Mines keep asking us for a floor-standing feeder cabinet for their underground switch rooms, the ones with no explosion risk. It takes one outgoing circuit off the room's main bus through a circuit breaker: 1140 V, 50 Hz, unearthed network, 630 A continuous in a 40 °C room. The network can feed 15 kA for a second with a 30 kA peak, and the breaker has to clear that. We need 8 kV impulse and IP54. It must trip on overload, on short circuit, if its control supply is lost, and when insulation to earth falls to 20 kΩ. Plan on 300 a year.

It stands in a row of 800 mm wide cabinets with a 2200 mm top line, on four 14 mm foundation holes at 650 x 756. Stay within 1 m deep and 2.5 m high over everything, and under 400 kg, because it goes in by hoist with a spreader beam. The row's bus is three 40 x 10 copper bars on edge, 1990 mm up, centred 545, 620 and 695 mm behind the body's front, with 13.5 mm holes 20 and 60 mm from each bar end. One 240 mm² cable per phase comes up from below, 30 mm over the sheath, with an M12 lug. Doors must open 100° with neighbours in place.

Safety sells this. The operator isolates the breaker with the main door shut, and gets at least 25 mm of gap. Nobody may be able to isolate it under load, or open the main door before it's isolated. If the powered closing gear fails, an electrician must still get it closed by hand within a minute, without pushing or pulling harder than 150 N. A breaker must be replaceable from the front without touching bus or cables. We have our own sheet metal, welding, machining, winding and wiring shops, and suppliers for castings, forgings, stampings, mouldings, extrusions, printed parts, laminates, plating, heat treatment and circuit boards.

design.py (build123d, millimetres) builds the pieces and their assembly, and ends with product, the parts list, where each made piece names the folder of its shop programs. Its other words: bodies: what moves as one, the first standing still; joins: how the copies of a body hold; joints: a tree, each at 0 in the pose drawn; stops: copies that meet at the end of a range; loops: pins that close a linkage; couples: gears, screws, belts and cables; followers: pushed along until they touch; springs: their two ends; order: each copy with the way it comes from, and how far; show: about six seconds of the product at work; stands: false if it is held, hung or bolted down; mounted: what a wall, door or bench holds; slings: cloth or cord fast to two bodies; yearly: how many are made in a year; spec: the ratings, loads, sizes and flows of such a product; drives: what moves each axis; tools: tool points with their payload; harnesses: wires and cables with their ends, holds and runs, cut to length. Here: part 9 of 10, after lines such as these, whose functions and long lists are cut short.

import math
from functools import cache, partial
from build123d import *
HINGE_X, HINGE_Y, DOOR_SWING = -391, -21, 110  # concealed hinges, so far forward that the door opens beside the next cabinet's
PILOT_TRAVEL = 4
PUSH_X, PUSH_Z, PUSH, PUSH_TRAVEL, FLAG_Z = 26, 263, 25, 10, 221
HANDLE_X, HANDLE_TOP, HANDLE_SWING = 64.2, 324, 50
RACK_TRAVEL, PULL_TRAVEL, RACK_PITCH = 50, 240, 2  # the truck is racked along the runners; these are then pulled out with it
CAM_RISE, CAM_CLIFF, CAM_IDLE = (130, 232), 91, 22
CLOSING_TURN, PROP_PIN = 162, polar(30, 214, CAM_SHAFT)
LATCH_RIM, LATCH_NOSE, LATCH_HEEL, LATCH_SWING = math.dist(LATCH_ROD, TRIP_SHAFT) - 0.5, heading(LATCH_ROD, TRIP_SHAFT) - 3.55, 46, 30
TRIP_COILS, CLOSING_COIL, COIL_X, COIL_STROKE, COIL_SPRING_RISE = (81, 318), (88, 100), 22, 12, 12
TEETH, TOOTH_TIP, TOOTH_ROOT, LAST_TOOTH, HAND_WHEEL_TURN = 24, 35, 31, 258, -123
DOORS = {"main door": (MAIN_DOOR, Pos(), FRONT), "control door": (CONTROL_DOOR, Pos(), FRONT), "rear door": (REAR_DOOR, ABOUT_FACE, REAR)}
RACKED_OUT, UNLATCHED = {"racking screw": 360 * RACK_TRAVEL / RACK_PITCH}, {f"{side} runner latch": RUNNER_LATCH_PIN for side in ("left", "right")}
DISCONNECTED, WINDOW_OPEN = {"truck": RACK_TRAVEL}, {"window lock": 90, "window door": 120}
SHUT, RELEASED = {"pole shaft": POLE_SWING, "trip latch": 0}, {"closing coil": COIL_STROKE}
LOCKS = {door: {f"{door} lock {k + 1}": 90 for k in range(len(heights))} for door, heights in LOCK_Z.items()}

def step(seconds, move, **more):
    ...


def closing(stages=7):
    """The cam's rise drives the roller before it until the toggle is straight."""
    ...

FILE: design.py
def charging():
    """Each turn of the motor draws its pawl back, and then pushes the cam shaft on by one tooth."""
    pitch = 360 / TEETH
    strokes = math.ceil((360 - CLOSING_TURN) / pitch)
    for k in range(1, strokes + 1):
        yield step(0.06, {"charging motor": 360 * k - 120}, steady=True)
        yield step(0.04, {"charging motor": 360 * k, "cam shaft": 360 - pitch * (strokes - k)}, steady=True)


SHOW = [
    step(0.3, {"window lock": 90}),
    step(0.9, WINDOW_OPEN),
    step(0.4, {"handle": HANDLE_SWING}),
    step(0.3, {"handle": 0}),
    step(0.2, {"selector": 90}),  # local control
    step(0.2, {"close button": PILOT_TRAVEL} | RELEASED),  # closing
    step(0.05, {"cam shaft": CAM_IDLE, "pole shaft": 0, "trip latch": 0}, steady=True),
    *closing(),
    step(0.2, {"cam shaft": CLOSING_TURN, "close button": 0, "closing coil": 0}, steady=True),
    *charging(),
    step(0.2, {"open button": PILOT_TRAVEL, "shunt trip": COIL_STROKE}),  # opening
    step(0.15, {"trip latch": LATCH_SWING, "pole shaft": 5}, steady=True),
    step(0.05, {"trip latch": LATCH_SWING, "pole shaft": 0}),
    step(0.15, {"trip latch": 0, "pole shaft": 0}),
    step(0.2, {"open button": 0, "shunt trip": 0}),
    step(0.2, {"off button": PUSH_TRAVEL}),
    step(0.2, {"off button": 0}),
    step(1.2, RACKED_OUT, steady=True),  # withdrawing
    step(0.4, {name: 90 for locks in LOCKS.values() for name in locks}),
    step(1.5, {door: DOOR_SWING for door in DOORS} | {"window door": 0, "undervoltage release": COIL_STROKE}),
    step(0.3, UNLATCHED | {"control isolator": 90}),
    step(1.2, {"runners": PULL_TRAVEL}),
]
